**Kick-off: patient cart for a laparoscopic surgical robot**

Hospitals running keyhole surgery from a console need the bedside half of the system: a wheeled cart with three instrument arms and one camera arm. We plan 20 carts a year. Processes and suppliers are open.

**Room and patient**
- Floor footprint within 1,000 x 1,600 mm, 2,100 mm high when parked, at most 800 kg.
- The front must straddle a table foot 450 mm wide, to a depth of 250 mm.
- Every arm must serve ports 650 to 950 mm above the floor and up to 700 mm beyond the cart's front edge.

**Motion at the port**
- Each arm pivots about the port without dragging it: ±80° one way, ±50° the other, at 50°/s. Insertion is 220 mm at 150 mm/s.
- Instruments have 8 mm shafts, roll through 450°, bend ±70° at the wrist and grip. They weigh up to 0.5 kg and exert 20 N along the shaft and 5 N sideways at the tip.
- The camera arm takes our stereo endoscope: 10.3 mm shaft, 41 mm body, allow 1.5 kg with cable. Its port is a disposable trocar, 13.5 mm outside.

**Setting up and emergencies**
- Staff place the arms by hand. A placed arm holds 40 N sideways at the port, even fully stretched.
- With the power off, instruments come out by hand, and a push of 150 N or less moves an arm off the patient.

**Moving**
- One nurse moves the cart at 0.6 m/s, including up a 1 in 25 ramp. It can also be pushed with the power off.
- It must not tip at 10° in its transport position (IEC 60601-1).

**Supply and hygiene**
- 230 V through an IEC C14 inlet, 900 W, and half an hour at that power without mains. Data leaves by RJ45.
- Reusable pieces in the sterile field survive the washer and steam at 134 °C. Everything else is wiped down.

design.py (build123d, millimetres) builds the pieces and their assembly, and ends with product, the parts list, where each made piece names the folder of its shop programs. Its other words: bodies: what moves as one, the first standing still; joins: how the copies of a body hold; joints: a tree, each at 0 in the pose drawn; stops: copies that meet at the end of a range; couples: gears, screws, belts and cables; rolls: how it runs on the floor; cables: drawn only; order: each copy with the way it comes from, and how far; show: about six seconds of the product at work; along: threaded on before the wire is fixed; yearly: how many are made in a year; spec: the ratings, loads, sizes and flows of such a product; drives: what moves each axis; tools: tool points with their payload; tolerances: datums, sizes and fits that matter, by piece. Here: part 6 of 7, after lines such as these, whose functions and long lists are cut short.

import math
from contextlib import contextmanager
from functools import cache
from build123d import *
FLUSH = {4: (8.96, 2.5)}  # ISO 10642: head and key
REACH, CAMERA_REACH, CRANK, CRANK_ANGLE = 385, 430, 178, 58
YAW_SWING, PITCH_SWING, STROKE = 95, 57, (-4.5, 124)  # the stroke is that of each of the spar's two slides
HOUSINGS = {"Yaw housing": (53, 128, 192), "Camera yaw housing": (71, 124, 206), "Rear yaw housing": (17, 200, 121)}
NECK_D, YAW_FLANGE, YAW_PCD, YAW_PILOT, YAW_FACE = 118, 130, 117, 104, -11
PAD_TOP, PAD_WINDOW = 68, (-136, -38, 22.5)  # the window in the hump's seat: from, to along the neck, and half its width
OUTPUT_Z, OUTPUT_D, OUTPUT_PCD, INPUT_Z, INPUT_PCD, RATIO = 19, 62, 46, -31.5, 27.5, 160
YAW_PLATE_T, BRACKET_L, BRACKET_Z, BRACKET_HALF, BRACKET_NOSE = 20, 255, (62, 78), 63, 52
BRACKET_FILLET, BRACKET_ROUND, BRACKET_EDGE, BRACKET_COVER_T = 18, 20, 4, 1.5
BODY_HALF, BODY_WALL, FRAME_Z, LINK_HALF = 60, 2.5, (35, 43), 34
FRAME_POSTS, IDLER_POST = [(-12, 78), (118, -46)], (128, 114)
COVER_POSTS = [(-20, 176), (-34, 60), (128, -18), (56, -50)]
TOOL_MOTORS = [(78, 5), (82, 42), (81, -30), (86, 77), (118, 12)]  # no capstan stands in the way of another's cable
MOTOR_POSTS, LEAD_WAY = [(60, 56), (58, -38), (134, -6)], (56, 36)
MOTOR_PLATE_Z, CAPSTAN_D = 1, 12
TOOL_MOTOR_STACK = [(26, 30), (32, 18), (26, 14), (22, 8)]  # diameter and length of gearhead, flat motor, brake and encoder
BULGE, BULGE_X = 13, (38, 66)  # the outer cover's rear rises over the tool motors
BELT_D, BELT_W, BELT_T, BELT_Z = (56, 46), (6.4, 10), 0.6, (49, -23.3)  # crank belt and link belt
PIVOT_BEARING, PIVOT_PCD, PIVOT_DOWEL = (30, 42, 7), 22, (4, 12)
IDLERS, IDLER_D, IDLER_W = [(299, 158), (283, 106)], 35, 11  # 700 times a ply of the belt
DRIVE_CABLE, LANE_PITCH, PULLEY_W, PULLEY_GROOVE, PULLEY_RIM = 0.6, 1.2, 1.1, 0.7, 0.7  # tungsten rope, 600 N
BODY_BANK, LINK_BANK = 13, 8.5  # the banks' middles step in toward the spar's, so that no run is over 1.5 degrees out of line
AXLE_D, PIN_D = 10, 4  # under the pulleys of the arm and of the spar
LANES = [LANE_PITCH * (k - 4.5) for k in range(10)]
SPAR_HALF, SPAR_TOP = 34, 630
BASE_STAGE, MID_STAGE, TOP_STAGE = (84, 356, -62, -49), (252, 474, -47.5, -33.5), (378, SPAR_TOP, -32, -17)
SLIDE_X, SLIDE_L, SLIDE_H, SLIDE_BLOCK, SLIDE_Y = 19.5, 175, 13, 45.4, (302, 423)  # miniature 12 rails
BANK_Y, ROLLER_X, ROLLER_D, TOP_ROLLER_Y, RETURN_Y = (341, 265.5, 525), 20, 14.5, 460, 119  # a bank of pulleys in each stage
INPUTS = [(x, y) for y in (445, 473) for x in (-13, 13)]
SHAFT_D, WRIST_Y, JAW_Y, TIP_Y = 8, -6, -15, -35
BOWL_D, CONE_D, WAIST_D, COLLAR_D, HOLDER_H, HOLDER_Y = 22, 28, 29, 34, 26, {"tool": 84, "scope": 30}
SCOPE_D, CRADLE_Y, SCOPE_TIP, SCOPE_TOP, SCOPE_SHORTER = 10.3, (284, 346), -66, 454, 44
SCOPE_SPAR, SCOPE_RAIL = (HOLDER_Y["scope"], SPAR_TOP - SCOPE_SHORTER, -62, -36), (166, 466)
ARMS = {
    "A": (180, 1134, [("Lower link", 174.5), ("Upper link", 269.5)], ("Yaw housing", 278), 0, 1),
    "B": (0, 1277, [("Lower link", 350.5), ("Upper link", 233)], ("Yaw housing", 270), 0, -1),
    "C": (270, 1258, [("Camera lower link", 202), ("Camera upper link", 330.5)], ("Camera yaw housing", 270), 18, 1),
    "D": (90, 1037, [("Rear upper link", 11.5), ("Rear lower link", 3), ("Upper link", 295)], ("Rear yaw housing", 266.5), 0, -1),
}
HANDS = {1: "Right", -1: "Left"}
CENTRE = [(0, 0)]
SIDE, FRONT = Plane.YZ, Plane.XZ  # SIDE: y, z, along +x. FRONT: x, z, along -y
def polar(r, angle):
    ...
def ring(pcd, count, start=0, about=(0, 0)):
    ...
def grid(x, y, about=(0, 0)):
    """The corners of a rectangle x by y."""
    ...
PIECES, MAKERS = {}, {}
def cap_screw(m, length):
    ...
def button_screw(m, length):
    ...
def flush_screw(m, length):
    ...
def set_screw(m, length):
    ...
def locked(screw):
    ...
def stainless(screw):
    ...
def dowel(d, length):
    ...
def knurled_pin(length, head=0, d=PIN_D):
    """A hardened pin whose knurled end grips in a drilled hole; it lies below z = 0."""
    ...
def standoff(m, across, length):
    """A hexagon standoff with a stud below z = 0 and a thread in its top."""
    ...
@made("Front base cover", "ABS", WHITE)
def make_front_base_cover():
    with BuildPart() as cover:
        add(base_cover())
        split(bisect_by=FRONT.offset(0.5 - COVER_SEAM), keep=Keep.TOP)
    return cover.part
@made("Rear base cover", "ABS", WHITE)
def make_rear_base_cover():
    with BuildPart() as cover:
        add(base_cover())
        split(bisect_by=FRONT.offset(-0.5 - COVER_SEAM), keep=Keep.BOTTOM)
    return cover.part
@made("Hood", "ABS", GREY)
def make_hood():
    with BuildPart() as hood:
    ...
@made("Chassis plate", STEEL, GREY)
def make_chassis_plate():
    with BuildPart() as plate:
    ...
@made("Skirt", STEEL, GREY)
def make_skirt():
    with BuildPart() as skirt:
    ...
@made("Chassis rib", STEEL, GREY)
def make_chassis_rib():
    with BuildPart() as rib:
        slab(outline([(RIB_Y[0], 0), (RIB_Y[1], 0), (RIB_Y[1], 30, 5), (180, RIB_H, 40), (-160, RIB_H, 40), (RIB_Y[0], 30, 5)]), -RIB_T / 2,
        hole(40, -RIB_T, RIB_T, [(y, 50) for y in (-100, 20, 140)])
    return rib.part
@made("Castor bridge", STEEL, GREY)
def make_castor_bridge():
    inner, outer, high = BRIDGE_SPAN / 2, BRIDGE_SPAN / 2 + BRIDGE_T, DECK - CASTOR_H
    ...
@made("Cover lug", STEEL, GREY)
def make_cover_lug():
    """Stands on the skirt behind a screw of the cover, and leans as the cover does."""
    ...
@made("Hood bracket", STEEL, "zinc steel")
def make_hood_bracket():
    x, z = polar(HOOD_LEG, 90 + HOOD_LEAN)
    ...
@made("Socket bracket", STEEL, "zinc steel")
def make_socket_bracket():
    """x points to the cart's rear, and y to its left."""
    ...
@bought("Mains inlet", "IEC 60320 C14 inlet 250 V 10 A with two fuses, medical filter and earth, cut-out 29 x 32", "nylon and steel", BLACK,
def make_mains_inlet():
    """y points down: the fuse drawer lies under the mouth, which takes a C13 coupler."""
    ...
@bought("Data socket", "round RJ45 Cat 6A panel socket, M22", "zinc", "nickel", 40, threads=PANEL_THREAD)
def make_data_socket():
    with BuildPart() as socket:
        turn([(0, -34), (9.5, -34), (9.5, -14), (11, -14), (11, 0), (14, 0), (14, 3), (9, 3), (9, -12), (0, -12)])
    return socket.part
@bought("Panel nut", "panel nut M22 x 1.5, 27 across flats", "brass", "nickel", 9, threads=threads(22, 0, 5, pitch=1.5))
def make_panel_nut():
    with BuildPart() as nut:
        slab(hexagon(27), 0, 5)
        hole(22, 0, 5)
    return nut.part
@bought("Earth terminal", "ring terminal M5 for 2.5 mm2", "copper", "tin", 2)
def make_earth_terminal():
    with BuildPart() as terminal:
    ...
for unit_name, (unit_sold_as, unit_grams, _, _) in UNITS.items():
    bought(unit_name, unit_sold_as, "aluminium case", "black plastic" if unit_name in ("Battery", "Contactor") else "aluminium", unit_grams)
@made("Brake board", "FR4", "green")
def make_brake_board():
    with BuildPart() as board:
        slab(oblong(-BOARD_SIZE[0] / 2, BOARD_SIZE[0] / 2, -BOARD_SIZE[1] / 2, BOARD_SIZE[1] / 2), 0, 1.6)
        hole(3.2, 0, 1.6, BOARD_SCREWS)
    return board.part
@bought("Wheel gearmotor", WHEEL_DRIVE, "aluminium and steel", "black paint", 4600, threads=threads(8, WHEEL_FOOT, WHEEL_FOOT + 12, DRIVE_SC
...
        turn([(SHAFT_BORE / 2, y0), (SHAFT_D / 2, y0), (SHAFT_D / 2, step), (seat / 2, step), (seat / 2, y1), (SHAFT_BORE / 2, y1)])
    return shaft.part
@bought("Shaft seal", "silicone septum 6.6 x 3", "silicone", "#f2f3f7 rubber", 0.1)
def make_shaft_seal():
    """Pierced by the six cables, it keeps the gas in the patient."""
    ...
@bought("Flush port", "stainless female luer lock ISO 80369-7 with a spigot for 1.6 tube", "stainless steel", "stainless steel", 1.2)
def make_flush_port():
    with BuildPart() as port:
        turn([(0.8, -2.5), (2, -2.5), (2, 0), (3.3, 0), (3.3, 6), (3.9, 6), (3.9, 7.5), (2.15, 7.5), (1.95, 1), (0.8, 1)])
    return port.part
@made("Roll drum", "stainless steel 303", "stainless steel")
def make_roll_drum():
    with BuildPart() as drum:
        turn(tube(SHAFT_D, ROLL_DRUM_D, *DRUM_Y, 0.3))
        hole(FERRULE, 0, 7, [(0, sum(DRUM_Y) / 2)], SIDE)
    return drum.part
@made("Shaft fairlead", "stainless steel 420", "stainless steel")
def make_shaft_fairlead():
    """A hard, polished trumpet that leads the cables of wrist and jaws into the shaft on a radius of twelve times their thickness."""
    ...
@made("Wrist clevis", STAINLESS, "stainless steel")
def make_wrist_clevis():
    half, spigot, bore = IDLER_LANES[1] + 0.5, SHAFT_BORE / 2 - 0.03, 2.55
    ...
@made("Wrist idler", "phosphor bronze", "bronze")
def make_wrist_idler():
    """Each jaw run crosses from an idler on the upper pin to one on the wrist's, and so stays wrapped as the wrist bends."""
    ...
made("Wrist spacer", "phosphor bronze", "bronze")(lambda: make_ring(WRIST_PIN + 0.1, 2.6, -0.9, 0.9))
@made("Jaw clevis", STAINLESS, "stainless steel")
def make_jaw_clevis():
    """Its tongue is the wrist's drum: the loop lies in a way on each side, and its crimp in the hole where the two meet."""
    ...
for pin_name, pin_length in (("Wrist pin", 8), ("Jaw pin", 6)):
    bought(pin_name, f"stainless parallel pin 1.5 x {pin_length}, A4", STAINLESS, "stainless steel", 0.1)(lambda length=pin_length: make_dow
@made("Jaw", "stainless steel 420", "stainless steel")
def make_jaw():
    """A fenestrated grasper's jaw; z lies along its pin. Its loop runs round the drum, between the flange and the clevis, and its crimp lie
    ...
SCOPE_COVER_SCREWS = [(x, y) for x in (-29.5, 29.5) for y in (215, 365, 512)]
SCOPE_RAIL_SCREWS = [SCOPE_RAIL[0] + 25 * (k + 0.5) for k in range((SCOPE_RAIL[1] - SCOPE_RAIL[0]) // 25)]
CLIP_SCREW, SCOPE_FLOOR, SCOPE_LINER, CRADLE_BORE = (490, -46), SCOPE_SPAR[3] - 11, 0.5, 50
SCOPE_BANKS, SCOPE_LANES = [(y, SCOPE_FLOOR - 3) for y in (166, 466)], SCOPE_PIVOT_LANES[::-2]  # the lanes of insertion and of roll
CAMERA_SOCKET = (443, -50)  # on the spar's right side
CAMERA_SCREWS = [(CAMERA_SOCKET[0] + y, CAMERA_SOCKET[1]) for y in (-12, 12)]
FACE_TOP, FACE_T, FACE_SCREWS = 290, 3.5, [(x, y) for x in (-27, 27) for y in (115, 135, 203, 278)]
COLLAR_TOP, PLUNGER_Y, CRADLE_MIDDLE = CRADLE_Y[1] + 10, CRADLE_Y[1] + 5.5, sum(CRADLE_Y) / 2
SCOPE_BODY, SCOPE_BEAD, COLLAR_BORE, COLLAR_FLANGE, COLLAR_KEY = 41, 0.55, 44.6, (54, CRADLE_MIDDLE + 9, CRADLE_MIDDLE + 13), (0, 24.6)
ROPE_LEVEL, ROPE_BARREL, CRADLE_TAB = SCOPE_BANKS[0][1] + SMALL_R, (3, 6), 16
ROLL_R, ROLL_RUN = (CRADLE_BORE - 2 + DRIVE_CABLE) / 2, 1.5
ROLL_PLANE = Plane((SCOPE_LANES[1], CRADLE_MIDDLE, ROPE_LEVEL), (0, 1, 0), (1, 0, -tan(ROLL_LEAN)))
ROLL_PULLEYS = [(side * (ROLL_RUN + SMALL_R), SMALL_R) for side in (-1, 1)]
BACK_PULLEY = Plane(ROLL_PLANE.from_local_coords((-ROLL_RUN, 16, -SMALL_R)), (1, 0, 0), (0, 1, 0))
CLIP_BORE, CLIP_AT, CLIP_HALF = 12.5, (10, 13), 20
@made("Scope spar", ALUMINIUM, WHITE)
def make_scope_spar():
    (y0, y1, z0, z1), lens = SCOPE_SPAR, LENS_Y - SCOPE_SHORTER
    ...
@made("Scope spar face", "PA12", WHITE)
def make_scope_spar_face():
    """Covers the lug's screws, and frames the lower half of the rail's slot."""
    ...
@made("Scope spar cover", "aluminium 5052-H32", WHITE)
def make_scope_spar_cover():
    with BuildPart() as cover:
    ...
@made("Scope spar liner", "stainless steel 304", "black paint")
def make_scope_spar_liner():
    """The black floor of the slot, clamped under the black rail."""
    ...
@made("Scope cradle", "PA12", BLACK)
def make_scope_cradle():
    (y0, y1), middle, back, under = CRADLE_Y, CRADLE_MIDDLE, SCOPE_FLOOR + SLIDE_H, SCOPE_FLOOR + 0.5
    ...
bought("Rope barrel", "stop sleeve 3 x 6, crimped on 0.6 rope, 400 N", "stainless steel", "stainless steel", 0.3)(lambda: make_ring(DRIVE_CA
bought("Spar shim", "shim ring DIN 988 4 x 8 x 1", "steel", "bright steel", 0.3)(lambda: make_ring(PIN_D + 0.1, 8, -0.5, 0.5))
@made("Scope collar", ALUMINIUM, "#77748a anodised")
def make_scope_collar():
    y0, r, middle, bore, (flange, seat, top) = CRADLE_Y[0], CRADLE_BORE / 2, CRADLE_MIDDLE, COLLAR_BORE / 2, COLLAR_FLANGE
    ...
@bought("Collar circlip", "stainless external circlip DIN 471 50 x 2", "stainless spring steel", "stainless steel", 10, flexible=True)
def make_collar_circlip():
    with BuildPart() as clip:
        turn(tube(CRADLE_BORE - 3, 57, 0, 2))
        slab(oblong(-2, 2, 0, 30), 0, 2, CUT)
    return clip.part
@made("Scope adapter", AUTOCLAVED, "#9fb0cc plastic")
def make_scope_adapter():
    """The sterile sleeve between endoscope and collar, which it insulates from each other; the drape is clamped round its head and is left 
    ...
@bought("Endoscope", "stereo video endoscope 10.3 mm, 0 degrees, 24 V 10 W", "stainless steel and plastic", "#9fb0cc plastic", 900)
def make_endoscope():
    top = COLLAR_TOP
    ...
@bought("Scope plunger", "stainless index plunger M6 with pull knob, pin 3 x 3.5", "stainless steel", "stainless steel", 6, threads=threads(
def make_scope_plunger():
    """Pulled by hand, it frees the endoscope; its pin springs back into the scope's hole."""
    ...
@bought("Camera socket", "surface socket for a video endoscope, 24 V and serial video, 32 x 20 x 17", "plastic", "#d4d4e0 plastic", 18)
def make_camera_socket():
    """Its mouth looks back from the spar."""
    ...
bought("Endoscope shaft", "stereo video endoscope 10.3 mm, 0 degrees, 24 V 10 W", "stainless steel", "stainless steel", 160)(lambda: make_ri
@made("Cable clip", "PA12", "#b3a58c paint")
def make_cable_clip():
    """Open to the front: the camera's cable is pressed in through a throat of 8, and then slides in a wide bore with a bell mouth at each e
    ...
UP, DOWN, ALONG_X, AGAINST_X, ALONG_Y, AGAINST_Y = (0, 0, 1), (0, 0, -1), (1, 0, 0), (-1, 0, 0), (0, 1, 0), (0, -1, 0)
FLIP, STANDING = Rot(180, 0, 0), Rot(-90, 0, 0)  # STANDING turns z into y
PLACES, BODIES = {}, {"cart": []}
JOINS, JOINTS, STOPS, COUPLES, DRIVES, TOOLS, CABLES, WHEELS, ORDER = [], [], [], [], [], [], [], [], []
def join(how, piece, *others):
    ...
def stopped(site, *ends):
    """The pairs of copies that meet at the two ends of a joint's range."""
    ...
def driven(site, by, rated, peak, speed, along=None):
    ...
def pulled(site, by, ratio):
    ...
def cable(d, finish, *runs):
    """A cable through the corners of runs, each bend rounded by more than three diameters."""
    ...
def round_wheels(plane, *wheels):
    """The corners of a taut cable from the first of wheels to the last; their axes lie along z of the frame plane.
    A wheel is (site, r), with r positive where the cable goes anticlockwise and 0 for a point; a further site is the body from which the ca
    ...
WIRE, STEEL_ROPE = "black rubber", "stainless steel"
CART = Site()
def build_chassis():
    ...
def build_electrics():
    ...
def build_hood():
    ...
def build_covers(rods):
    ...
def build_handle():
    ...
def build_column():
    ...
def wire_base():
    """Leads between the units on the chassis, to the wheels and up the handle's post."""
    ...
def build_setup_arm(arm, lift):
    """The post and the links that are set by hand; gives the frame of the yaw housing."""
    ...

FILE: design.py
def build_drive(joint, case, output, sense):
    """Reducer, motor, brake and encoder; sense is 1 where the case stands on the joint's first body."""
    rotor = case.joint(f"{joint.body} rotor")
    parts = case.step([case.copy("Reducer housing"), output.copy("Reducer output"), rotor.copy("Reducer input")])
    with rotor.bench(f"{joint.body} rotor", DOWN):
        shaft = rotor.put("Rotor shaft")
        magnets = join("glue", rotor.put("Motor rotor", DOWN, 50), shaft)
    rotor.screws(locked(cap_screw(3, 20)), ROTOR_SCREWS, ROTOR_END, -1)
    with case.bench(f"{joint.body} stator", DOWN):
        can = case.put("Motor can")
        stator = join("glue", case.put("Motor stator", UP, 60), can)
    hub = case.pair(("Motor brake", "Motor brake hub"), rotor, DOWN)[1]
    case.screws(locked(cap_screw(3, 16)), MOTOR_BRAKE_SCREWS, BRAKE_END + 2.5, -1)
    join("press", shaft, hub)
    join("glue", shaft, rotor.put("Motor encoder ring", DOWN))
    case.put("Motor encoder reader", DOWN)
    case.screws(cap_screw(2, 6), MOTOR_READER_SCREWS, BRAKE_END - 2, -1)
    COUPLES.append({"follows": rotor.body, "drive": joint.body, "ratio": -RATIO * sense, "between": [parts[2], parts[1]], "unit": True})
    driven(joint, (stator, magnets), 40, 92, 60)


def fit_reader(seat, name):
    seat.put(name)
    seat.screws(locked(cap_screw(2, 6)), OUTPUT_READER_SCREWS, 2.5)


SPAR_FRAME = Plane((0, 0, 0), (0, 0, 1), (-1, 0, 0))


def bank(site, name, lanes, way=UP, travel=40):
    """Cable pulleys side by side along z."""
    for z in lanes[::-1 if way == DOWN else 1]:
        site.up(z).put(name, way, travel)


def arm_lanes(arm):
    return SCOPE_RUNS if arm == "C" else LANES


def collared_bank(site, arm, shaft):
    """A bank that is threaded on from below, and its collar."""
    lanes = [BODY_BANK + lane for lane in arm_lanes(arm)]
    bank(site, "Pivot cable pulley", lanes, DOWN, 70)
    join("glue", site.up(lanes[0] - 0.65).put("Pulley collar", DOWN, 70), shaft)


def timed(site, z, piece, spots=PULLEY_DOWELS[::2], way=1):
    """Dowels that are pressed into a piece, half of their length past z."""
    join("press", piece, *site.each(dowel(*PIVOT_DOWEL), spots, z - way * PIVOT_DOWEL[1] / 2, way))


def build_folding_link(arm, body, link, spar, belt_name):
    """The frames lie in the arm's plane: body on the pitch pivot, link and spar on the spar's pivot. Gives the belt and its pulleys."""
    reach = arm_reach(arm)
    elbow, idlers = (reach, 0), stretched(IDLERS, reach)
    half = link.put("Camera outer link half" if arm == "C" else "Outer link half")
    pulleys = []
    for spot, seat, tab in ((elbow, body.facing(-1, ELBOW), LINK_TABS[1]), ((0, 0), spar.facing(-1), LINK_TABS[0])):
        join("press", link.at(spot).up(-LINK_BOSS - 5.5).pair(PIVOT_RINGS, seat)[0], half)
        pulleys.append(seat.at(Rot(0, 0, -tab - NOTCH_AT)).put("Link pulley", DOWN, 50))
    timed(body.facing(-1, ELBOW), FRAME_Z[0], pulleys[0])
    timed(spar, -LUG_HALF, pulleys[1], PULLEY_DOWELS[1::2])
    pins = link.each(dowel(AXLE_D, 60), idlers, -31.5)
    join("press", half, *pins)
    link.each("Belt idler", idlers, IDLER_Z, travel=60)
    band = link.up(BELT_Z[1] + BELT_W[1] / 2).put(belt_name, UP, 60)
    link.step([link.at(spot).copy(name) for spot, name in zip(idlers, ("Camera idler spacer" if arm == "C" else "Idler spacer", "Idler spacer"))], travel=50)
    lanes = [LINK_BANK + lane for lane in arm_lanes(arm)]
    bank(link.at(idlers[0]), "Pivot cable pulley", lanes)
    lug = spar.at((-ELBOW[0], -ELBOW[1]), SPAR_FRAME).put("Spar lug", ALONG_X)
    spar.screws(locked(cap_screw(4, 12)), PIVOT_SCREWS, -FORK_HALF - 4.2, deep=30)
    if arm == "C":
        spar.up(LUG_HALF).put("Pulley shim")
        bank(spar, "Pivot cable pulley", SCOPE_PIVOT_LANES)
    else:
        bank(spar, "Pivot cable pulley", LANES, (0, -1, 0), 60)
    join("glue", spar.put("Pivot stub", UP, 50), lug)
    with link.bench(f"{arm} inner link half"):
        cover = link.put("Camera inner link half" if arm == "C" else "Inner link half")
        join("press", link.facing(-1).up(-LINK_BOSS - 5.5).pair(PIVOT_RINGS, spar)[0], cover)
        shaft = join("press", link.at(elbow).up(LINK_HALF - 32.2).put(dowel(AXLE_D, 30), DOWN), cover)
        collared_bank(link.at(elbow), arm, shaft)
        timed(link.at(elbow), LINK_HALF - 1.5, cover)
    link.screws(cap_screw(3, 20), link_screws(reach), -12, -1)
    for way, piece in ((1, cover), (-1, half)):
        join("glue", link.facing(way).up(LINK_HALF).put("Pivot cap"), piece)
    return band, pulleys


def build_manipulator(arm, housing):
    """Yaw drive, bracket, drive body and folding link; gives the spar's frame, the tool motors, their cables' wheels and the flat cable."""
    _, _, _, (name, _), tilt, _ = ARMS[arm]
    slope, reach = HOUSINGS[name][0], arm_reach(arm)
    flange = housing.at(yaw_plane(name))
    yaw = flange.joint(f"{arm} yaw", span=(-YAW_SWING, YAW_SWING))
    plate = yaw.at(Rot(0, 0, -90))
    # the arm's plane, from the remote centre: x back, y up
    plane = yaw.up(BRACKET_L + reach).at(Plane((0, 0, 0), (0, 0, -1), (0, -1, 0)), Rot(0, 0, -slope))
    pivot, opened = plane.at(polar(reach, slope)), tilt - slope
    span = (-PITCH_SWING - opened, PITCH_SWING - opened)
    bracket = pivot.at(Rot(0, 0, slope))
    body = pivot.at(Rot(0, 0, tilt)).joint(f"{arm} pitch", span=span)
    link = body.at(ELBOW, Rot(0, 0, -opened)).joint(f"{arm} elbow", span=(-span[1], -span[0])).at((-reach, 0))
    spar = link.at(Rot(0, 0, opened)).joint(f"{arm} spar", span=span)

    with flange.bench(f"{arm} yaw drive", UP, 100):
        build_drive(yaw, flange.up(-OUTPUT_Z), plate.up(-OUTPUT_Z), 1)
        flange.put("Yaw ring")
        flange.screws(locked(cap_screw(3, 20)), REDUCER_SCREWS, -5.5)
        fit_reader(flange.at((YAW_READER, 0, YAW_READER_SEAT)), "Yaw encoder reader")
    flange.screws(cap_screw(4, 12), ring(YAW_PCD, 6, 30), -6.3)
    pad = housing.at(pad_plane(name))
    pad.up(PAD_TOP).put("Yaw servo drive")
    pad.screws(cap_screw(3, 8), PAD_SCREWS, PAD_TOP + 2.5)
    join("glue", pad.put("Yaw hump"), pad.at(FRONT, (*PORT_BUTTON, BUTTON_FACE)).put("Port clutch button"))
    pad.screws(cap_screw(3, 10), HUMP_SCREWS, HUMP_SEAT, deep=30)
    with plate.bench(f"{arm} yaw bracket", UP, 120):
        join("glue", plate.put("Yaw bracket"), plate.up(-OUTPUT_Z).put("Wire guard", DOWN), plate.put("Yaw encoder ring", DOWN))
    plate.screws(locked(flush_screw(4, 25)), OUTPUT_SCREWS, YAW_PLATE_T - 1 - (BRACKET_SINK - FLUSH[4][0]) / 2)
    motors, belts = [], BELTS.get(arm, BELTS["A"])
    with body.bench(f"{arm} drive body", DOWN, 200):
        build_drive(body, body.up(PITCH_SEAT), bracket.up(PITCH_SEAT), -1)
        frame = body.up(sum(FRAME_Z) / 2).put("Pitch plate")
        body.screws(locked(cap_screw(3, 25)), REDUCER_SCREWS, FRAME_Z[1])
        body.facing(-1, ARM_DRIVE_AT).up(-FRAME_Z[0]).put("Arm servo drive")
        body.screws(cap_screw(3, 10), ARM_DRIVE_SCREWS, FRAME_Z[0] - 4, -1)
        body.screws(standoff(4, 7, FRAME_Z[0] - MOTOR_PLATE_Z - 4), MOTOR_POSTS, FRAME_Z[0], -1)
        with body.bench(f"{arm} tool motors", DOWN):
            body.up(MOTOR_PLATE_Z + 2).put("Motor plate")
            for k, spot in enumerate(TOOL_MOTORS[:2] if arm == "C" else TOOL_MOTORS, 1):
                face = body.at(spot).up(MOTOR_PLATE_Z)
                shaft = face.joint(f"{arm} tool motor {k}")
                unit = face.pair(("Tool motor", "Tool motor shaft"), shaft, DOWN, 80)
                face.screws(locked(button_screw(3, 8)), TOOL_MOTOR_SCREWS, 4)
                shaft.put("Capstan")
                shaft.at(SIDE).screws(locked(set_screw(3, 4)), [(0, 17)], 5.5)
                motors.append((shaft, unit))
        body.screws(cap_screw(4, 10), MOTOR_POSTS, MOTOR_PLATE_Z, -1)
        posts = body.step([body.at(spot).copy("Frame post") for spot in FRAME_POSTS], DOWN)
        join("glue", body.put("Notch liner", DOWN, 80), posts[0])
        post = body.at(IDLER_POST)
        with post.bench(f"{arm} idler post", DOWN, 80):
            shaft = post.put("Idler post")
            join("glue", post.up(BODY_BANK + arm_lanes(arm)[-1] + 5.65).put("Pulley collar"), shaft)
            collared_bank(post, arm, shaft)
        body.screws(cap_screw(5, 16), FRAME_POSTS + [IDLER_POST], FRAME_Z[1])
        join("press", body.at(ELBOW).up(FRAME_Z[1] - 5.5).pair(PIVOT_RINGS, link)[0], frame)
        elbow = link.at((reach, 0))
        pulley = elbow.at(Rot(0, 0, ELBOW_TAB - NOTCH_AT)).put("Elbow pulley")
        with link.bench(f"{arm} folding link", DOWN):
            band, pulleys = build_folding_link(arm, body, link, spar, belts[1])
        elbow.screws(locked(cap_screw(4, 25)), PIVOT_SCREWS, 50)
        body.up(-sum(FRAME_Z) / 2).put("Elbow plate", DOWN)
        body.screws(cap_screw(5, 16), FRAME_POSTS + [IDLER_POST], -FRAME_Z[1], -1)
        body.screws(locked(cap_screw(4, 16)), ring(PIVOT_PCD, 4, 45, ELBOW), -FRAME_Z[1], -1)
        hub = bracket.at(Rot(0, 0, HUB_TAB)).put("Pitch hub")
        join("glue", hub, bracket.up(PITCH_SEAT).put("Wire guard", UP, 130), bracket.put("Pitch encoder ring"))
        fit_reader(body.at((0, -PITCH_READER)).at((0, 0, FRAME_Z[1]), Rot(0, 0, -90)), "Pitch encoder reader")
        timed(bracket, BRACKET_Z[0], hub, [polar(OUTPUT_PCD / 2, HUB_DOWEL)])
        tape = body.at(Rot(0, 0, CRANK_ANGLE)).up(BELT_Z[0] + BELT_W[0] / 2).put(belts[0])
        for way, half in ((1, "Inner"), (-1, "Outer")):
            body.step([body.at(Rot(*ASLANT).inverse()).copy(f"{half} body cover")], (0, 0, way), 80)
            body.screws(cap_screw(3, 12), COVER_POSTS, way * (FRAME_Z[1] + 5), way, 20 + BULGE)
    bracket.screws(locked(cap_screw(4, 30)), OUTPUT_SCREWS, BRACKET_SEAT)
    bracket.up(BRACKET_Z[1] - BRACKET_COVER_T).put("Bracket cover")
    bracket.screws(button_screw(3, 6), BRACKET_COVER_SCREWS, BRACKET_Z[1])
    COUPLES.append({"follows": link.body, "drive": body.body, "ratio": -1, "between": [pulley, hub], "belt": tape})
    COUPLES.append({"follows": spar.body, "drive": link.body, "ratio": -1, "between": pulleys[::-1], "belt": band})
    under_drive = lambda x, z=-50: body.run((*LEAD_WAY, z), (*LEAD_WAY, -12), (x, 70, -12), (x, 70, FRAME_Z[0] - 22))
    cable(3, WIRE, pad.run((-98, -12, 76), (-110, -12, 76), (-110, -12, 52), (-69, 0, 52), (-69, 0, 29)))
    cable(2.5, WIRE, pad.run((-98, -6, 76), (-120, -6, 76), (-120, -6, 20), (BRAKE_END - OUTPUT_Z, -6, 20)))
    cable(2.5, WIRE, pad.run(*((x, y, PORT_BUTTON[1]) for x, y in ((PORT_BUTTON[0], 8 - BUTTON_FACE), (PORT_BUTTON[0], -17), (-98, -17)))))
    cable(2.5, WIRE, pad.run((-98, 5, 76), (-108, 5, 76), (-108, 5, READER_LEAD), (-40, 0, READER_LEAD), (YAW_READER_SEAT, 0, READER_LEAD)))
    cable(2.5, WIRE, body.run((0, -PITCH_READER - 4.5, 46), (0, -58, 46), (36, -52, 46), (72, -18, 46), (72, 5, 29), (72, 82, 29), (ARM_DRIVE_AT[0] + 25, 82, 29)))
    groove, idler = BRACKET_Z[1] - 6, stretched(IDLERS, reach)[0]
    for d, y in ((4.5, 2.2), (4, -2.2)):  # the arm's power, and its bus with safe torque off
        cable(d, WIRE, pad.run((-98, y + 1, 76), (-117, y + 1, 76), (-117, y, 0)), plate.run((0, 0, BRACKET_WAY)), bracket.run((BRACKET_L - BRACKET_WAY, y, groove), (0, y, groove)),
              body.run((0, y, -62.5, 3.05 * d), (30, 14 + y, -54.5)), under_drive(42 + y))
    cable(3, WIRE, body.run((29, 0, -23), (50, 0, -23), (50, 50, -23), (30, 68, -12), (30, 68, FRAME_Z[0] - 22)))
    cable(2.5, WIRE, body.run((24, 8, -46), (24, 8, -57)), under_drive(35))
    low = -52  # the level of the tool motors' brakes
    for x, y in TOOL_MOTORS[:len(motors)]:
        corners = [(LEAD_WAY[0], y + 11)] * (y < 0)
        start = Vector(x, y) + (Vector((corners + [LEAD_WAY])[0]) - Vector(x, y)).normalized() * TOOL_MOTOR_STACK[2][0] / 2
        cable(2.5, WIRE, body.run((start.X, start.Y, low), *((*corner, low) for corner in corners)), under_drive(20, low))
    frame = spar.at((-ELBOW[0], -ELBOW[1]), SPAR_FRAME)

    def wheels(k, side, lane, at_pivot):
        """A run's wheels from one side of capstan k to the spar's pivot; lane is its z in the banks of body and link, at_pivot its z on the spar.
        It goes the same way round the equal banks of elbow and pivot, so what it winds onto one as the arm pitches it winds off the other."""
        # each run winds several turns on its capstan and drum and ends in a ferrule; it is drawn from where it leaves them
        z = BODY_BANK + lane
        return [(body.at(TOOL_MOTORS[k]).up(z).on(motors[k][0]), side * (CAPSTAN_D + DRIVE_CABLE) / 2), (body.at((*IDLER_POST, z)), PIVOT_R), (link.at((reach, 0, z)), -PIVOT_R, body),
                (link.at((*idler, LINK_BANK + lane)), PIVOT_R), (spar.up(at_pivot), -PIVOT_R, link)]

    across = -(FORK_HALF + LUG_HALF) / 2
    flat = (under_drive(12)[::-1] + body.run((*ELBOW, -50)) + round_wheels(link, (link.at((reach, 0, across)), 0), (link.at((*idler, across)), 7.4), (link.at((40, 10, across)), 0))
            + spar.run((*polar(22.6, 72), across)) + frame.run((across, 185, BASE_STAGE[2] - 3)))
    return frame, motors, wheels, flat


def build_head(site, stage, front):
    """Lamp board, lens, clutch button and keys at the top of a spar."""
    site.at((0, LAMP_BOARD[2], front - 4), Rot(0, 180, 0)).put("Spar lamp board")
    site.screws(cap_screw(2, 5), LAMP_SCREWS, front - 5.6, -1)
    lens = join("glue", site.up(front - 15).put("Spar lens", ALONG_Y), stage)
    join("glue", site.up(front - 15).put("Clutch button", ALONG_Y), lens)
    cable(2.5, WIRE, site.up(front - 15).run(*((BUTTON_LEAD[0], y, BUTTON_LEAD[1]) for y in (LENS_Y + 5.1, LAMP_BOARD[2] + 34))))
    for side in (1, -1):
        key = site.up(front - HEAD_KEY[1]).at(Rot(0, 90 - 90 * side, 0))
        join("glue", key.put("Head key", ALONG_X), stage)
        cable(2, WIRE, key.run((SPAR_HALF - 4.7, HEAD_KEY[0], 0), (14, HEAD_KEY[0], 0), (6 + 3 * side, LAMP_BOARD[2] + 33, 2 * side)))


def holder_frame(spar, kind):
    return spar.at(STANDING).up(HOLDER_Y[kind] + HOLDER_H / 2)


def screw_holder(spar, kind):
    spar.screws(cap_screw(4, 20), [(x, HOLDER_Y[kind] + HOLDER_H / 2) for x in HOLDER_SCREWS_X], BASE_STAGE[2], -1)


def build_cannula(arm, spar):
    holder = holder_frame(spar, "tool")
    sided, seat = holder.at(Rot(0, 90 - 90 * ARMS[arm][5], 0)), holder.up(-HOLDER_H / 2)
    sided.put("Cannula holder", AGAINST_Y)
    screw_holder(spar, "tool")
    sideways = [[round(far * v, 3) for v in sided.way(way)] for way, far in ((ALONG_X, 2.5), (AGAINST_Y, 60))]
    with holder.bench(f"{arm} cannula", path=sideways):
        bowl = seat.put("Cannula bowl")
        join("weld", spar.at(STANDING).put("Cannula tube", DOWN), bowl)
        join("press", bowl, seat.put("Cannula collar"), seat.pair(("Cannula cap", "Cap valve"), seat, UP, 20)[0])
    sided.put("Cannula jaw", ALONG_X)
    sided.at(SIDE, (CLAMP_AT, 0, 13)).put("Clamp lever")


def build_trocar(spar):
    holder = holder_frame(spar, "scope")
    holder.put("Trocar block", AGAINST_Y)
    screw_holder(spar, "scope")
    holder.up(-HOLDER_H / 2).pair(("Trocar", "Trocar seal"), holder, AGAINST_Y, 60)
    for side in (1, -1):
        sided = holder.at(Rot(0, 90 - 90 * side, 0))
        sided.put("Trocar jaw", ALONG_X)
        sided.at(SIDE, (CLAMP_AT, 0, SCOPE_JAW_BACK), Rot(0, 0, 90 - 90 * side)).put("Trocar lever")


def geared(joint, motor, ratio, rated, speed, along=None):
    """A tool motor works a joint through its cable."""
    shaft, unit = motor
    pulled(shaft, joint, ratio)
    driven(joint, unit, rated, 2 * rated, speed, along)


def side_view(spar):
    """The frame in which a spar's pulleys turn as the link's do."""
    return spar.at(SPAR_FRAME.location.inverse())


def axle(site, spot, name, lanes, stage, length=64, shims=()):
    """A bank of pulleys across a stage, on a pin that is driven in from its right side."""
    pin = site.at(SIDE, spot)
    for piece, places in ((name, lanes), ("Spar shim", shims)):
        bank(site.at((0, *spot), Rot(0, 90, 0)), piece, places, ALONG_X)
    join("press", pin.up(SPAR_HALF - 1).put(knurled_pin(length), UP, 70), stage)


def rail_screws(seat, holes, block, at):
    """The screws of a miniature rail; its block, which stands at y = at, is pushed aside for those that it covers."""
    seat.screws(cap_screw(3, 8), [(0, y) for y in holes if abs(y - at) > 26], 3.5)
    seat.step([seat.at((0, y, 3.5)).copy(cap_screw(3, 8)) for y in holes if abs(y - at) <= 26], UP, 28, aside={block: [-60 * v for v in seat.way(ALONG_Y)]})


def build_stages(arm, spar):
    """The telescope: gives the frames of the idler stage and the tool stage, and the tool stage's copy."""
    idler = spar.on(spar.at((SLIDE_X, SLIDE_Y[0], BASE_STAGE[3])).joint(f"{arm} insertion", "slide", AGAINST_Y, STROKE))
    tool = spar.on(idler.at((-SLIDE_X, SLIDE_Y[1], MID_STAGE[3])).joint(f"{arm} telescope", "slide", AGAINST_Y, STROKE))
    for k, (site, rider, name, x, (_, _, z0, z1)) in enumerate(((spar, idler, "Base stage", SLIDE_X, BASE_STAGE), (idler, tool, "Idler stage", -SLIDE_X, MID_STAGE))):
        with site.bench(f"{arm} {name.lower()}"):
            stage = site.put(name)
            if k:
                for number, spot in enumerate(ROLLERS, 1):
                    roller = site.at((*spot, BANKS[1][1]), SIDE)
                    with roller.bench(f"{arm} roller {number}", ALONG_Y, 40):
                        join("press", roller.put("Spar roller"), roller.put("Roller bearing"))
                join("press", site.at(SIDE, (TOP_ROLLER_Y, BANKS[1][1])).up(SPAR_HALF - 1).put(knurled_pin(24), UP, 70), stage)
            else:
                bank(site.at(RETURN_AT), "Spar cable pulley", GAPS[:1])
                join("press", site.at((*RETURN_AT, GAPS[0] + LANE_PITCH / 2)).put(knurled_pin(10, 1)), stage)
            axle(site, BANKS[k], "Spar cable pulley", (LANES, TOOL_LANES)[k], stage)
            block = site.step([site.at((x, RAIL_Y[k], z1 - 8)).copy("Spar rail"), rider.at((x, SLIDE_Y[k], z1 - 8)).copy("Spar block")])[1]
            rail_screws(site.at((x, 0, z1 - 8)), [RAIL_Y[k] + y for y in SLIDE_SCREWS], block, SLIDE_Y[k])
        stopped(rider, *[(block, stage)] * 2)
        if k:
            idler.screws(cap_screw(3, 10), grid(20, 20, (SLIDE_X, SLIDE_Y[0])), MID_STAGE[3] - 4)
        else:
            spar.screws(cap_screw(4, 16), LUG_SCREWS, z0 + 8)
    with tool.bench(f"{arm} tool stage"):
        stage = tool.put("Tool stage")
        bank(tool.at((0, *BANKS[2]), Rot(0, 90, 0)), "Small cable pulley", TOOL_LANES, ALONG_X)
        join("press", tool.at(SIDE, BANKS[2]).up(SPAR_HALF - 1).put(knurled_pin(64), UP, 70), stage)
        for x, y, level in STAGE_IDLERS:
            hub = tool.at((x, y, level)).pair(ROPE_IDLER_RINGS, tool)[0]
            join("press", tool.at((x, y, TOP_STAGE[2] + 13.6)).put(knurled_pin(12, d=ROPE_IDLER[0])), stage, hub)
        build_head(tool, stage, TOP_STAGE[3])
        tool.put("Head cover", DOWN)
        tool.screws(cap_screw(2, 8), HEAD_SCREWS + CROWN_SCREWS, TOP_STAGE[2] + 2, -1)
    tool.screws(cap_screw(3, 6), grid(20, 20, (-SLIDE_X, SLIDE_Y[1])), SPOOL_FLOOR)
    pulled(tool, idler, 1)
    return idler, tool, stage

def build_instrument(arm, tool, spools, guide, discs, inserted):
    """A wristed grasper; gives its joints from the roll to the grip."""
    roll = tool.at(STANDING).up(sum(DRUM_Y) / 2).joint(f"{arm} roll", span=(-270, 270)).up(-sum(DRUM_Y) / 2)
    wrist = roll.up(WRIST_Y).joint(f"{arm} wrist", axis=ALONG_X, span=(-80, 80), after=inserted).up(-WRIST_Y)
    first = wrist.at((0, 0, JAW_Y), FRONT).joint(f"{arm} jaws", span=(-90, 90), after=inserted)
    # each jaw turns on the pin by itself; the grip is the second one's angle from the first
    second = first.at(Rot(0, 180, 0)).joint(f"{arm} grip", span=(0, 60), after=inserted)
    pressed = {coupling: [round(-(DOG[2] + 0.1) * v, 3) for v in tool.way(UP)] for coupling in discs}
    with tool.bench(f"{arm} instrument", ALONG_Y, 180, aside=pressed):
        chassis = tool.put("Instrument chassis")
        drum = roll.put("Roll drum", AGAINST_Y)
        rings = [tool.at(STANDING).up(y).pair(SHAFT_RINGS, roll, way, 8) for y, way in zip(SHAFT_BEARING_Y, (DOWN, UP))]
        with roll.bench(f"{arm} instrument shaft", DOWN):
            shaft = join("glue", roll.put("Instrument shaft"), drum, *(inner for _, inner in rings))
            clevis = join("weld", roll.put("Wrist clevis", DOWN), shaft)
            for y in (UPPER_PIN_Y, WRIST_Y):
                pin = roll.at((0, 0, y), SIDE)
                bank(pin, "Wrist idler", [side * x for x in IDLER_LANES for side in (1, -1)], ALONG_X, 12)
                if y == WRIST_Y:
                    with wrist.bench(f"{arm} wrist", DOWN):
                        fork = wrist.put("Jaw clevis")
                        jaws = [jaw.put("Jaw", ALONG_X) for jaw in (first, second)]
                        join("weld", first.on(wrist).up(-3).put("Jaw pin", UP, 10), fork)
                else:
                    pin.put("Wrist spacer", ALONG_X, 12)
                join("weld", pin.up(-4).put("Wrist pin", UP, 12), clevis)
        join("press", roll.up(SEAL_Y).put("Shaft seal", UP, SHAFT_Y[1]), shaft)
        join("glue", roll.put("Shaft fairlead", UP, 12), shaft)
        upper = []
        for spool, (x, _) in zip(spools, INPUTS):
            rings.append(spool.on(tool).up(INPUT_BEARING_Z[0]).pair(INPUT_RINGS, spool))
            spindle = join("press", spool.put("Input spool", DOWN), rings[-1][1])
            for z in (-CLAMP_DRUM[1] - 0.05, 0.05):
                half = spool.at((0, 0, z), Rot(0, 0, 180 * (x < 0)))
                half.put("Clamp drum")
                half.at(SIDE).screws(stainless(set_screw(3, 3)), [(0, CLAMP_DRUM[1] / 2)], CLAMP_DRUM[0] / 2 - 0.01)
            upper.append(spool.on(tool).up(INPUT_BEARING_Z[1]).pair(INPUT_RINGS, spool))
            join("press", spindle, upper[-1][1])
        pin = tool.at((*ROLL_IDLER_AT, CHASSIS_Z[0] + 0.3), FLIP).put(knurled_pin(24, d=ROPE_IDLER[0]), DOWN)
        hubs = [tool.at((*ROLL_IDLER_AT, side * ROLL_LEVEL)).pair(ROPE_IDLER_RINGS, tool)[0] for side in (-1, 1)]
        join("press", pin, chassis, *hubs)
        join("press", chassis, *(outer for outer, _ in rings))
        for side in HANDS.values():
            lever = join("press", tool.put(f"{side} release lever"), chassis)
            join("snap", lever, guide)
        cover = tool.put("Instrument cover")
        tool.screws(stainless(cap_screw(2, 8)), HOUSING_SCREWS, CHASSIS_Z[0] + 2.2, -1)
        top = HOUSING_LINE[-1][1]
        join("press", tool.at((FLUSH_AT[0], top, FLUSH_AT[1]), STANDING).put("Flush port"), cover)
    cable(1.6, "white plastic", tool.run((FLUSH_AT[0], top - 2.5, FLUSH_AT[1]), (FLUSH_AT[0], 483, FLUSH_AT[1]), (5, 476, FLUSH_AT[1]), (5, 453, FLUSH_AT[1]), (0, 440, 0), (0, SEAL_Y + 8, 0)))  # flush tube
    across = roll.at(SIDE)
    for side in (1, -1):
        idler, rim, level = (ROPE_IDLER_ROOT + WRIST_CABLE) / 2, (CLAMP_DRUM[0] + WRIST_CABLE) / 2, side * ROLL_LEVEL
        cable(WRIST_CABLE, STEEL_ROPE, round_wheels(tool, (spools[0].up(6 * side), side * rim), (tool.at((*ROLL_IDLER_AT, level)), idler), (tool.at((0, ROLL_IDLER_AT[1] - idler, level)).on(roll), 0)))
        pin = lambda site, x, z: site.at((side * x, 0, z))
        anchor = (wrist.at((side * SEAL_HOLES[0][0], side * 0.8, WRIST_Y - WRIST_DRUM / 2 - 0.2)), 0)
        runs = [(spools[1], SEAL_HOLES[0], [(pin(wrist, SEAL_HOLES[0][0], WRIST_Y), -side * (WRIST_DRUM + WRIST_CABLE) / 2, roll), anchor], [])]
        # A jaw's two runs pass the wrist's pin on opposite sides, so that its loop keeps its length as the wrist bends
        for way, lane, spot in zip((1, -1), IDLER_LANES[::-1], SEAL_HOLES[1:]):
            k, jaw = (2, first) if side * way < 0 else (3, second)
            idlers = [(pin(roll, lane, UPPER_PIN_Y), side * WRIST_IDLER_R), (pin(wrist, lane, WRIST_Y), -side * WRIST_IDLER_R, roll)]
            r = (JAW_DRUM + WRIST_CABLE) / 2
            onto = wrist.at((side * (0.75 * r + 0.25 * lane), side * way * 1.05, JAW_Y + 2.4))
            runs.append((spools[k], spot, [*idlers, (onto, 0)], jaw.run((-way * r, -r, 1.05, r - 0.2), (0, -r, 1.05))))
        for spool, (x, y), wheels, end in runs:
            x, y = side * x, side * y
            cable(WRIST_CABLE, STEEL_ROPE, round_wheels(tool, (spool.up(-y), math.copysign(rim, y)), (tool.at((x, SHAFT_Y[1] + 4, -y)), 0)),
                  round_wheels(across, (roll.at((x, y, SEAL_Y - 1)), 0), *wheels), end)
    TOOLS.append({"on": jaws[0], "at": first.point(0.5, TIP_Y - JAW_Y + 2, 0), "payload_kg": 0.5})
    return roll, wrist, first, second


def build_tool_spar(arm, spar, motors, wheels, flat):
    idler, tool, stage = build_stages(arm, spar)
    spools = [tool.at((*spot, -20)).joint(f"{arm} spool {k}").up(20) for k, spot in enumerate(INPUTS, 1)]
    rings = [spool.up(SPOOL_SEAT).pair(SPOOL_RINGS, tool) for spool in spools]
    for (outer, inner), spool in zip(rings, tool.step([spool.copy("Drive spool") for spool in spools])):
        join("glue", inner, stage)
        join("glue", outer, spool)
    tool.step([spool.up(DISC_SPRING[1]).copy("Disc spring") for spool in spools])
    with tool.bench(f"{arm} adapter", UP, 40):
        adapter = tool.put("Instrument adapter")
        discs = tool.step([spool.copy("Coupling disc") for spool in spools])
        join("press", tool.put("Contact block"), adapter)
        tool.put("Release plate")
        guide = tool.put("Adapter guide")
        tool.screws(stainless(cap_screw(2, 8)), GUIDE_SCREWS, ADAPTER_Z[0] + 2.2, -1)
    join("snap", adapter, stage)
    build_cannula(arm, spar)
    joints = build_instrument(arm, tool, spools, guide, discs, {idler.body: 60})

    # Insertion: one run lifts the idler stage; the other comes back round the flat pulley, and its eye lies on the right roller
    view, roller, drum = side_view(spar), (ROLLER_D + 1) / 2, (DRUM_D + DRIVE_CABLE) / 2
    over_base = lambda k, side, x: [*wheels(k, side, x, x), (spar.at((x, *BANKS[0])), SPAR_R)]
    geared(idler, motors[0], math.degrees(2 / CAPSTAN_D), 80, 100)  # at the idler stage: the instrument gets 40 N and 200 mm a second
    cable(DRIVE_CABLE, STEEL_ROPE, round_wheels(view, *over_base(0, 1, LANES[4]), (idler.at((LANES[4], BANK_Y[1] + 18, GAPS[0])), 0)))
    eye = RETURN_AT[0] + SPAR_R
    cable(DRIVE_CABLE, STEEL_ROPE, round_wheels(view, *over_base(0, -1, LANES[5]), (spar.at((LANES[5], 300, GAPS[0])), 0))[:-1],
          round_wheels(spar, (spar.at((LANES[5], 300, GAPS[0])), 0), (spar.at((*RETURN_AT, GAPS[0])), SPAR_R), (idler.at((eye, BANK_Y[1], GAPS[0])), 0))[1:])
    for x, low, high in TELESCOPE_CABLES:
        y, way = (BANK_Y[1], -1) if x < 0 else (TOP_ROLLER_Y, 1)
        cable(1, STEEL_ROPE, round_wheels(view, (spar.at((x, low, GAPS[0])), 0), (idler.at((x, y, BANKS[1][1])), way * roller), (tool.at((x, high, GAPS[1])), 0)))

    # Roll, wrist and jaws: each loop keeps its length over the three banks, whatever the insertion
    for k, (joint, across, rated, along) in enumerate(zip(joints, (2 * ROLL_LEVEL, WRIST_DRUM + WRIST_CABLE, *[JAW_DRUM + WRIST_CABLE] * 2), (0.4, 0.2, 0.2, 0.2), (None, None, joints[1], joints[2]))):
        spool, (shaft, unit), hand, level = spools[k], motors[k + 1], math.copysign(1, INPUTS[k][0]), STAGE_IDLERS[k][2]
        pulled(spool, joint, across / (CLAMP_DRUM[0] + WRIST_CABLE))
        pulled(shaft, spool, DRUM_D / CAPSTAN_D)
        driven(joint, unit, rated, 2 * rated, 360, along)
        for side, x in zip((1, -1), INPUT_LANES[k]):
            entry = (tool.at((x, BANK_Y[2] - 6, BANKS[2][1] + SMALL_R)), 0)
            ends = [(spool.up(level), hand * drum)] if side > 0 else [(tool.at(STAGE_IDLERS[k]), hand * (ROPE_IDLER_ROOT + DRIVE_CABLE) / 2), (spool.up(level), -hand * drum)]
            cable(DRIVE_CABLE, STEEL_ROPE, round_wheels(view, *over_base(k + 1, side, x), (idler.at((x, *BANKS[1])), -SPAR_R), (tool.at((x, *BANKS[2])), SMALL_R), entry), round_wheels(tool, entry, *ends)[1:])

    x, groove = FLAT_CABLE_X, TOP_STAGE[2] + 0.7
    cable(0.5, "amber plastic", flat, spar.run((x, 300, BASE_STAGE[2] - 1.5), (x, 335.2, BASE_STAGE[2] - 1.5)),
          round_wheels(view, (spar.at((x, 335.2, GAPS[0])), 0), (idler.at((x, *BANKS[1])), -roller), (tool.at((x, 372, GAPS[1])), 0))[:-1],
          tool.run((x, 372, GAPS[1]), (x, 383.7, groove), (12.2, 383.7, groove), (12.2, 538.5, groove), (12.2, 543.5, groove + 3.3), (12.2, 562, groove + 3.3), (6, 572, -23)))


def build_scope_spar(arm, spar, motors, wheels, flat):
    _, _, z0, z1 = SCOPE_SPAR
    middle = CRADLE_MIDDLE
    span = (middle + SLIDE_BLOCK / 2 - SCOPE_RAIL[1] - 0.5, middle - SLIDE_BLOCK / 2 - SCOPE_RAIL[0] + 0.5)
    slide = spar.on(spar.at((0, middle, SCOPE_FLOOR + 8)).joint(f"{arm} insertion", "slide", AGAINST_Y, span))
    with spar.bench("scope spar"):
        stage = spar.put("Scope spar")
        spar.up(SCOPE_FLOOR).put("Scope spar liner")
        for spot in SCOPE_BANKS:
            axle(spar, spot, "Small cable pulley", SCOPE_LANES, stage, 24, [sum(SCOPE_LANES) / 2])
        block = spar.step([spar.at((0, sum(SCOPE_RAIL) / 2, SCOPE_FLOOR)).copy("Scope rail"), slide.at((0, middle, SCOPE_FLOOR)).copy("Scope block")])[1]
        rail_screws(spar.up(SCOPE_FLOOR), SCOPE_RAIL_SCREWS, block, middle)
        build_head(spar.at((0, -SCOPE_SHORTER)), stage, z1)
        spar.up(z0 - 1.5).put("Scope spar cover", DOWN)
        spar.screws(button_screw(3, 6), SCOPE_COVER_SCREWS, z0 - 1.5, -1)
        clip = spar.at((SPAR_HALF, *CLIP_SCREW), Rot(90, 0, 0))
        clip.put("Cable clip", ALONG_X)
        clip.at(SIDE).screws(cap_screw(3, 10), CENTRE, 5)
        spar.at(SIDE, (*CAMERA_SOCKET, SPAR_HALF)).put("Camera socket")
        spar.at(SIDE).screws(cap_screw(3, 8), CAMERA_SCREWS, SPAR_HALF + 3)
    spar.screws(cap_screw(4, 16), LUG_SCREWS, z0 + 8)
    spar.put("Scope spar face")
    spar.screws(cap_screw(2, 5), FACE_SCREWS, z1 - 2)
    stopped(slide, *[(block, stage)] * 2)
    build_trocar(spar)
    lean, behind = slide.at(ROLL_PLANE), slide.at(BACK_PULLEY)
    with slide.bench("scope cradle"):
        cradle = slide.put("Scope cradle")
        for spot in ROLL_PULLEYS:
            lean.at(spot).put("Small cable pulley", AGAINST_Y, 15)
        behind.put("Small cable pulley", (-1, -2, 0), 15)
        join("press", cradle, *lean.each(knurled_pin(6), ROLL_PULLEYS, 3.6, travel=10), behind.up(5).put(knurled_pin(10), UP, 45))
        join("glue", slide.at((SCOPE_LANES[0], middle, ROPE_LEVEL), STANDING).put("Rope barrel", ALONG_Y, 10), cradle)
    slide.screws(cap_screw(3, 8), grid(20, 20, (0, middle)), SCOPE_FLOOR + SLIDE_H + 4)
    across = slide.at(STANDING)
    roll = across.up(middle).joint(f"{arm} roll", span=(-90, 90)).up(-middle)
    with roll.bench("scope collar", UP, 80):
        collar = roll.put("Scope collar")
        join("press", collar, *roll.each(knurled_pin(6, d=2), [COLLAR_KEY], COLLAR_FLANGE[2] + 2.5))
    join("snap", roll.up(CRADLE_Y[0] - 2.2).put("Collar circlip", DOWN), collar)
    join("snap", roll.put("Scope adapter", UP, 90), collar)
    shaft = roll.step([roll.copy("Endoscope"), roll.copy("Endoscope shaft")], UP, 440)[1]
    roll.at(FRONT, (0, PLUNGER_Y, COLLAR_FLANGE[0] / 2)).put("Scope plunger")

    # Each loop comes to the cradle from above and from below. The roll's ends on the collar, so its motor turns with the insertion too
    geared(slide, motors[0], math.degrees(2 / CAPSTAN_D), 80, 200)
    geared(roll, motors[1], (CRADLE_BORE - 2) / CAPSTAN_D, 1.5, 90, slide)
    for k, x in enumerate(SCOPE_LANES):
        for side, spot, pulley in zip((-1, 1), SCOPE_BANKS, ROLL_PULLEYS):
            lane, end = 2 - 2 * k + (side < 0), (slide.at((x, middle + side * (CRADLE_TAB if k else ROPE_BARREL[1] / 2), ROPE_LEVEL)), 0)
            run = round_wheels(side_view(spar), *wheels(k, side, SCOPE_RUNS[lane], SCOPE_PIVOT_LANES[lane]), (spar.at((x, *spot)), side * SMALL_R), end)
            if k:
                rising, groove = (lean.at((side * ROLL_RUN, 12)), 0), (roll.up(middle + side * ROLL_RUN), -side * ROLL_R)
                run = run[:-1] + round_wheels(lean, end, (lean.at(pulley), -side * SMALL_R), rising)[1:-1] + round_wheels(across, rising, *[(behind, -SMALL_R)] * (side < 0), groove)[1:]
            cable(DRIVE_CABLE, STEEL_ROPE, run)
    cable(0.5, "amber plastic", flat, spar.run((10, 196, z0 - 2), (10, 206, z0 + 5), (10, 490, z0 + 5), (10, LAMP_BOARD[2] - SCOPE_SHORTER + 5, z1 - 6)))
    clip_at = (SPAR_HALF + CLIP_AT[0], CLIP_SCREW[1] + CLIP_AT[1])
    # The camera's cable slides in the clip, and the loop below pays out what the insertion takes
    (x, z), (y, _), arch, rear = clip_at, CAMERA_SOCKET, CLIP_SCREW[0] + 52, z0 - 31
    cable(9, "#5d6e91 plastic", slide.run((0, SCOPE_TOP, 0)), spar.run((0, arch, 0, 27.2), (x, arch, z, 27.2), (x, y - 140, z), (x, y - 140, rear), (x, y, rear), (x, y, z0)))
    cable(2.5, WIRE, spar.run((SPAR_HALF, y, z0 + 2), (12, y, z0 + 2)))
    TOOLS.append({"on": shaft, "at": roll.point(0, 0, SCOPE_TIP), "payload_kg": 1.5})


build_chassis()
release_rods = build_electrics()
for arm_letter, arm_lift in build_column().items():
    arm_housing = build_setup_arm(arm_letter, arm_lift)
    (build_scope_spar if arm_letter == "C" else build_tool_spar)(arm_letter, *build_manipulator(arm_letter, arm_housing))
build_hood()
build_handle()
build_covers(release_rods)
wire_base()

def copies(name):
    piece = MAKERS[name]()
    return [place * piece for place in PLACES[name]]


if __name__ == "__main__":
    assembly = Compound(children=[
        *copies("Chassis plate"),  # Chassis plate
        *copies("Skirt"),  # Skirt
        *copies("Cover lug"),  # Cover lug
        *copies("Chassis rib"),  # Chassis rib
        *copies("Castor bridge"),  # Castor bridge
        *copies("Castor plate"),  # Castor plate
        *copies("Castor fork"),  # Castor fork
        *copies("Castor wheel"),  # Castor wheel
        *copies("Cap screw M8x12"),  # Cap screw M8x12
        *copies("Wheel gearmotor"),  # Wheel gearmotor
        *copies("Wheel gearmotor shaft"),  # Wheel gearmotor shaft
        *copies("Drive wheel"),  # Drive wheel
        *copies("Wheel washer"),  # Wheel washer
        *copies("Cap screw M8x20, thread lock"),  # Cap screw M8x20, thread lock
        *copies("Cap screw M8x30"),  # Cap screw M8x30
        *copies("Battery"),  # Battery
        *copies("Cap screw M5x12"),  # Cap screw M5x12
        *copies("Controller"),  # Controller
        *copies("Drive supply"),  # Drive supply
        *copies("Brake supply"),  # Brake supply
        *copies("Logic supply"),  # Logic supply
        *copies("Wheel servo drive"),  # Wheel servo drive
        *copies("Contactor"),  # Contactor
        *copies("Standoff M3x8"),  # Standoff M3x8
        *copies("Brake board"),  # Brake board
        *copies("Cap screw M3x6"),  # Cap screw M3x6
        *copies("Socket bracket"),  # Socket bracket
        *copies("Mains inlet"),  # Mains inlet
        *copies("Button screw M3x8"),  # Button screw M3x8
        *copies("Data socket"),  # Data socket
        *copies("Panel nut"),  # Panel nut
        *copies("Cap screw M6x12"),  # Cap screw M6x12
        *copies("Earth terminal"),  # Earth terminal
        *copies("Cap screw M5x10"),  # Cap screw M5x10
        *copies("Handle foot"),  # Handle foot
        *copies("Cap screw M8x25"),  # Cap screw M8x25
        *copies("Hood bracket"),  # Hood bracket
        *copies("Standoff M6x140"),  # Standoff M6x140
        *copies("Release bracket"),  # Release bracket
        *copies("Release control"),  # Release control
        *copies("Release rod"),  # Release rod
        *copies("Cap screw M6x16"),  # Cap screw M6x16
        *copies("Column foot"),  # Column foot
        *copies("Standoff M5x125"),  # Standoff M5x125
        *copies("Column core"),  # Column core
        *copies("Lower pillar cover"),  # Lower pillar cover
        *copies("Button screw M4x8"),  # Button screw M4x8
        *copies("Upper pillar cover"),  # Upper pillar cover
        *copies("Lift rail"),  # Lift rail
        *copies("Cap screw M5x16"),  # Cap screw M5x16
        *copies("Rod holder"),  # Rod holder
        *copies("Cap screw M5x25"),  # Cap screw M5x25
        *copies("Lift buffer"),  # Lift buffer
        *copies("Harness clamp"),  # Harness clamp
        *copies("Lift carriage"),  # Lift carriage
        *copies("Harness bush"),  # Harness bush
        *copies("Lift block"),  # Lift block
        *copies("Lift brake"),  # Lift brake
        *copies("Lift brake rod"),  # Lift brake rod
        *copies("Rope anchor"),  # Rope anchor
        *copies("Standoff M5x40"),  # Standoff M5x40
        *copies("Counterweight"),  # Counterweight
        *copies("Weight plug"),  # Weight plug
        *copies("Weight pin"),  # Weight pin
        *copies("Lead bar 920"),  # Lead bar 920
        *copies("Rope end"),  # Rope end
        *copies("Weight guide"),  # Weight guide
        *copies("Cap screw M6x16, thread lock"),  # Cap screw M6x16, thread lock
        *copies("Camera carriage"),  # Camera carriage
        *copies("Carriage floor"),  # Carriage floor
        *copies("Blind strip"),  # Blind strip
        *copies("Tapping screw 2.9x9.5"),  # Tapping screw 2.9x9.5
        *copies("Blind bar"),  # Blind bar
        *copies("Lead bar 940"),  # Lead bar 940
        *copies("Lead bar 1060"),  # Lead bar 1060
        *copies("Head plate"),  # Head plate
        *copies("Cap screw M10x30"),  # Cap screw M10x30
        *copies("Sheave stand"),  # Sheave stand
        *copies("Sheave spacer"),  # Sheave spacer
        *copies("Sheave"),  # Sheave
        *copies("Sheave bearing outer ring"),  # Sheave bearing outer ring
        *copies("Sheave bearing inner ring"),  # Sheave bearing inner ring
        *copies("Sheave encoder ring"),  # Sheave encoder ring
        *copies("Cap screw M10x35, thread lock"),  # Cap screw M10x35, thread lock
        *copies("Sheave encoder reader"),  # Sheave encoder reader
        *copies("Cap screw M3x10"),  # Cap screw M3x10
        *copies("Cap screw M5x20"),  # Cap screw M5x20
        *copies("Rope adjuster"),  # Rope adjuster
        *copies("Lock nut M6"),  # Lock nut M6
        *copies("Column panel"),  # Column panel
        *copies("Button screw M5x10"),  # Button screw M5x10
        *copies("Standoff M5x120"),  # Standoff M5x120
        *copies("Column cap half"),  # Column cap half
        *copies("Cap band"),  # Cap band
        *copies("Cap lid"),  # Cap lid
        *copies("Cap screw M10x35"),  # Cap screw M10x35
        *copies("Collar half"),  # Collar half
        *copies("Collar foot"),  # Collar foot
        *copies("Lift post"),  # Lift post
        *copies("Carriage cap"),  # Carriage cap
        *copies("Cap screw M6x20"),  # Cap screw M6x20
        *copies("Cap screw M8x20"),  # Cap screw M8x20
        *copies("Shroud lid"),  # Shroud lid
        *copies("Shroud shell"),  # Shroud shell
        *copies("Shroud panel"),  # Shroud panel
        *copies("Cap screw M4x16"),  # Cap screw M4x16
        *copies("Lower link"),  # Lower link
        *copies("Joint spindle"),  # Joint spindle
        *copies("Joint bearing outer ring"),  # Joint bearing outer ring
        *copies("Joint bearing inner ring"),  # Joint bearing inner ring
        *copies("Cone spacer"),  # Cone spacer
        *copies("Joint cartridge"),  # Joint cartridge
        *copies("Joint lock nut"),  # Joint lock nut
        *copies("Circular spline"),  # Circular spline
        *copies("Flexspline"),  # Flexspline
        *copies("Harness sleeve"),  # Harness sleeve
        *copies("Wave generator"),  # Wave generator
        *copies("Brake shaft"),  # Brake shaft
        *copies("Gear bearing outer ring"),  # Gear bearing outer ring
        *copies("Gear bearing inner ring"),  # Gear bearing inner ring
        *copies("Gear lid"),  # Gear lid
        *copies("Cap screw M3x20"),  # Cap screw M3x20
        *copies("Joint brake"),  # Joint brake
        *copies("Joint brake hub"),  # Joint brake hub
        *copies("Cap screw M3x16, thread lock"),  # Cap screw M3x16, thread lock
        *copies("Joint encoder ring"),  # Joint encoder ring
        *copies("Joint encoder reader"),  # Joint encoder reader
        *copies("Cap screw M3x8"),  # Cap screw M3x8
        *copies("Upper link"),  # Upper link
        *copies("Yaw housing"),  # Yaw housing
        *copies("Spindle bush"),  # Spindle bush
        *copies("Coil tray"),  # Coil tray
        *copies("Tray tie"),  # Tray tie
        *copies("Harness tie"),  # Harness tie
        *copies("Joint cap"),  # Joint cap
        *copies("Cap screw M4x20"),  # Cap screw M4x20
        *copies("Lamp base"),  # Lamp base
        *copies("Ring lamp board"),  # Ring lamp board
        *copies("Light ring"),  # Light ring
        *copies("Lamp lid"),  # Lamp lid
        *copies("Shroud floor"),  # Shroud floor
        *copies("Yaw hatch"),  # Yaw hatch
        *copies("Cap screw M4x12"),  # Cap screw M4x12
        *copies("Reducer housing"),  # Reducer housing
        *copies("Reducer output"),  # Reducer output
        *copies("Reducer input"),  # Reducer input
        *copies("Rotor shaft"),  # Rotor shaft
        *copies("Motor rotor"),  # Motor rotor
        *copies("Cap screw M3x20, thread lock"),  # Cap screw M3x20, thread lock
        *copies("Motor can"),  # Motor can
        *copies("Motor stator"),  # Motor stator
        *copies("Motor brake"),  # Motor brake
        *copies("Motor brake hub"),  # Motor brake hub
        *copies("Motor encoder ring"),  # Motor encoder ring
        *copies("Motor encoder reader"),  # Motor encoder reader
        *copies("Cap screw M2x6"),  # Cap screw M2x6
        *copies("Yaw ring"),  # Yaw ring
        *copies("Yaw encoder reader"),  # Yaw encoder reader
        *copies("Cap screw M2x6, thread lock"),  # Cap screw M2x6, thread lock
        *copies("Yaw servo drive"),  # Yaw servo drive
        *copies("Yaw hump"),  # Yaw hump
        *copies("Port clutch button"),  # Port clutch button
        *copies("Yaw bracket"),  # Yaw bracket
        *copies("Wire guard"),  # Wire guard
        *copies("Yaw encoder ring"),  # Yaw encoder ring
        *copies("Countersunk screw M4x25, thread lock"),  # Countersunk screw M4x25, thread lock
        *copies("Pitch plate"),  # Pitch plate
        *copies("Cap screw M3x25, thread lock"),  # Cap screw M3x25, thread lock
        *copies("Arm servo drive"),  # Arm servo drive
        *copies("Standoff M4x30"),  # Standoff M4x30
        *copies("Motor plate"),  # Motor plate
        *copies("Tool motor"),  # Tool motor
        *copies("Tool motor shaft"),  # Tool motor shaft
        *copies("Button screw M3x8, thread lock"),  # Button screw M3x8, thread lock
        *copies("Capstan"),  # Capstan
        *copies("Set screw M3x4, thread lock"),  # Set screw M3x4, thread lock
        *copies("Cap screw M4x10"),  # Cap screw M4x10
        *copies("Frame post"),  # Frame post
        *copies("Notch liner"),  # Notch liner
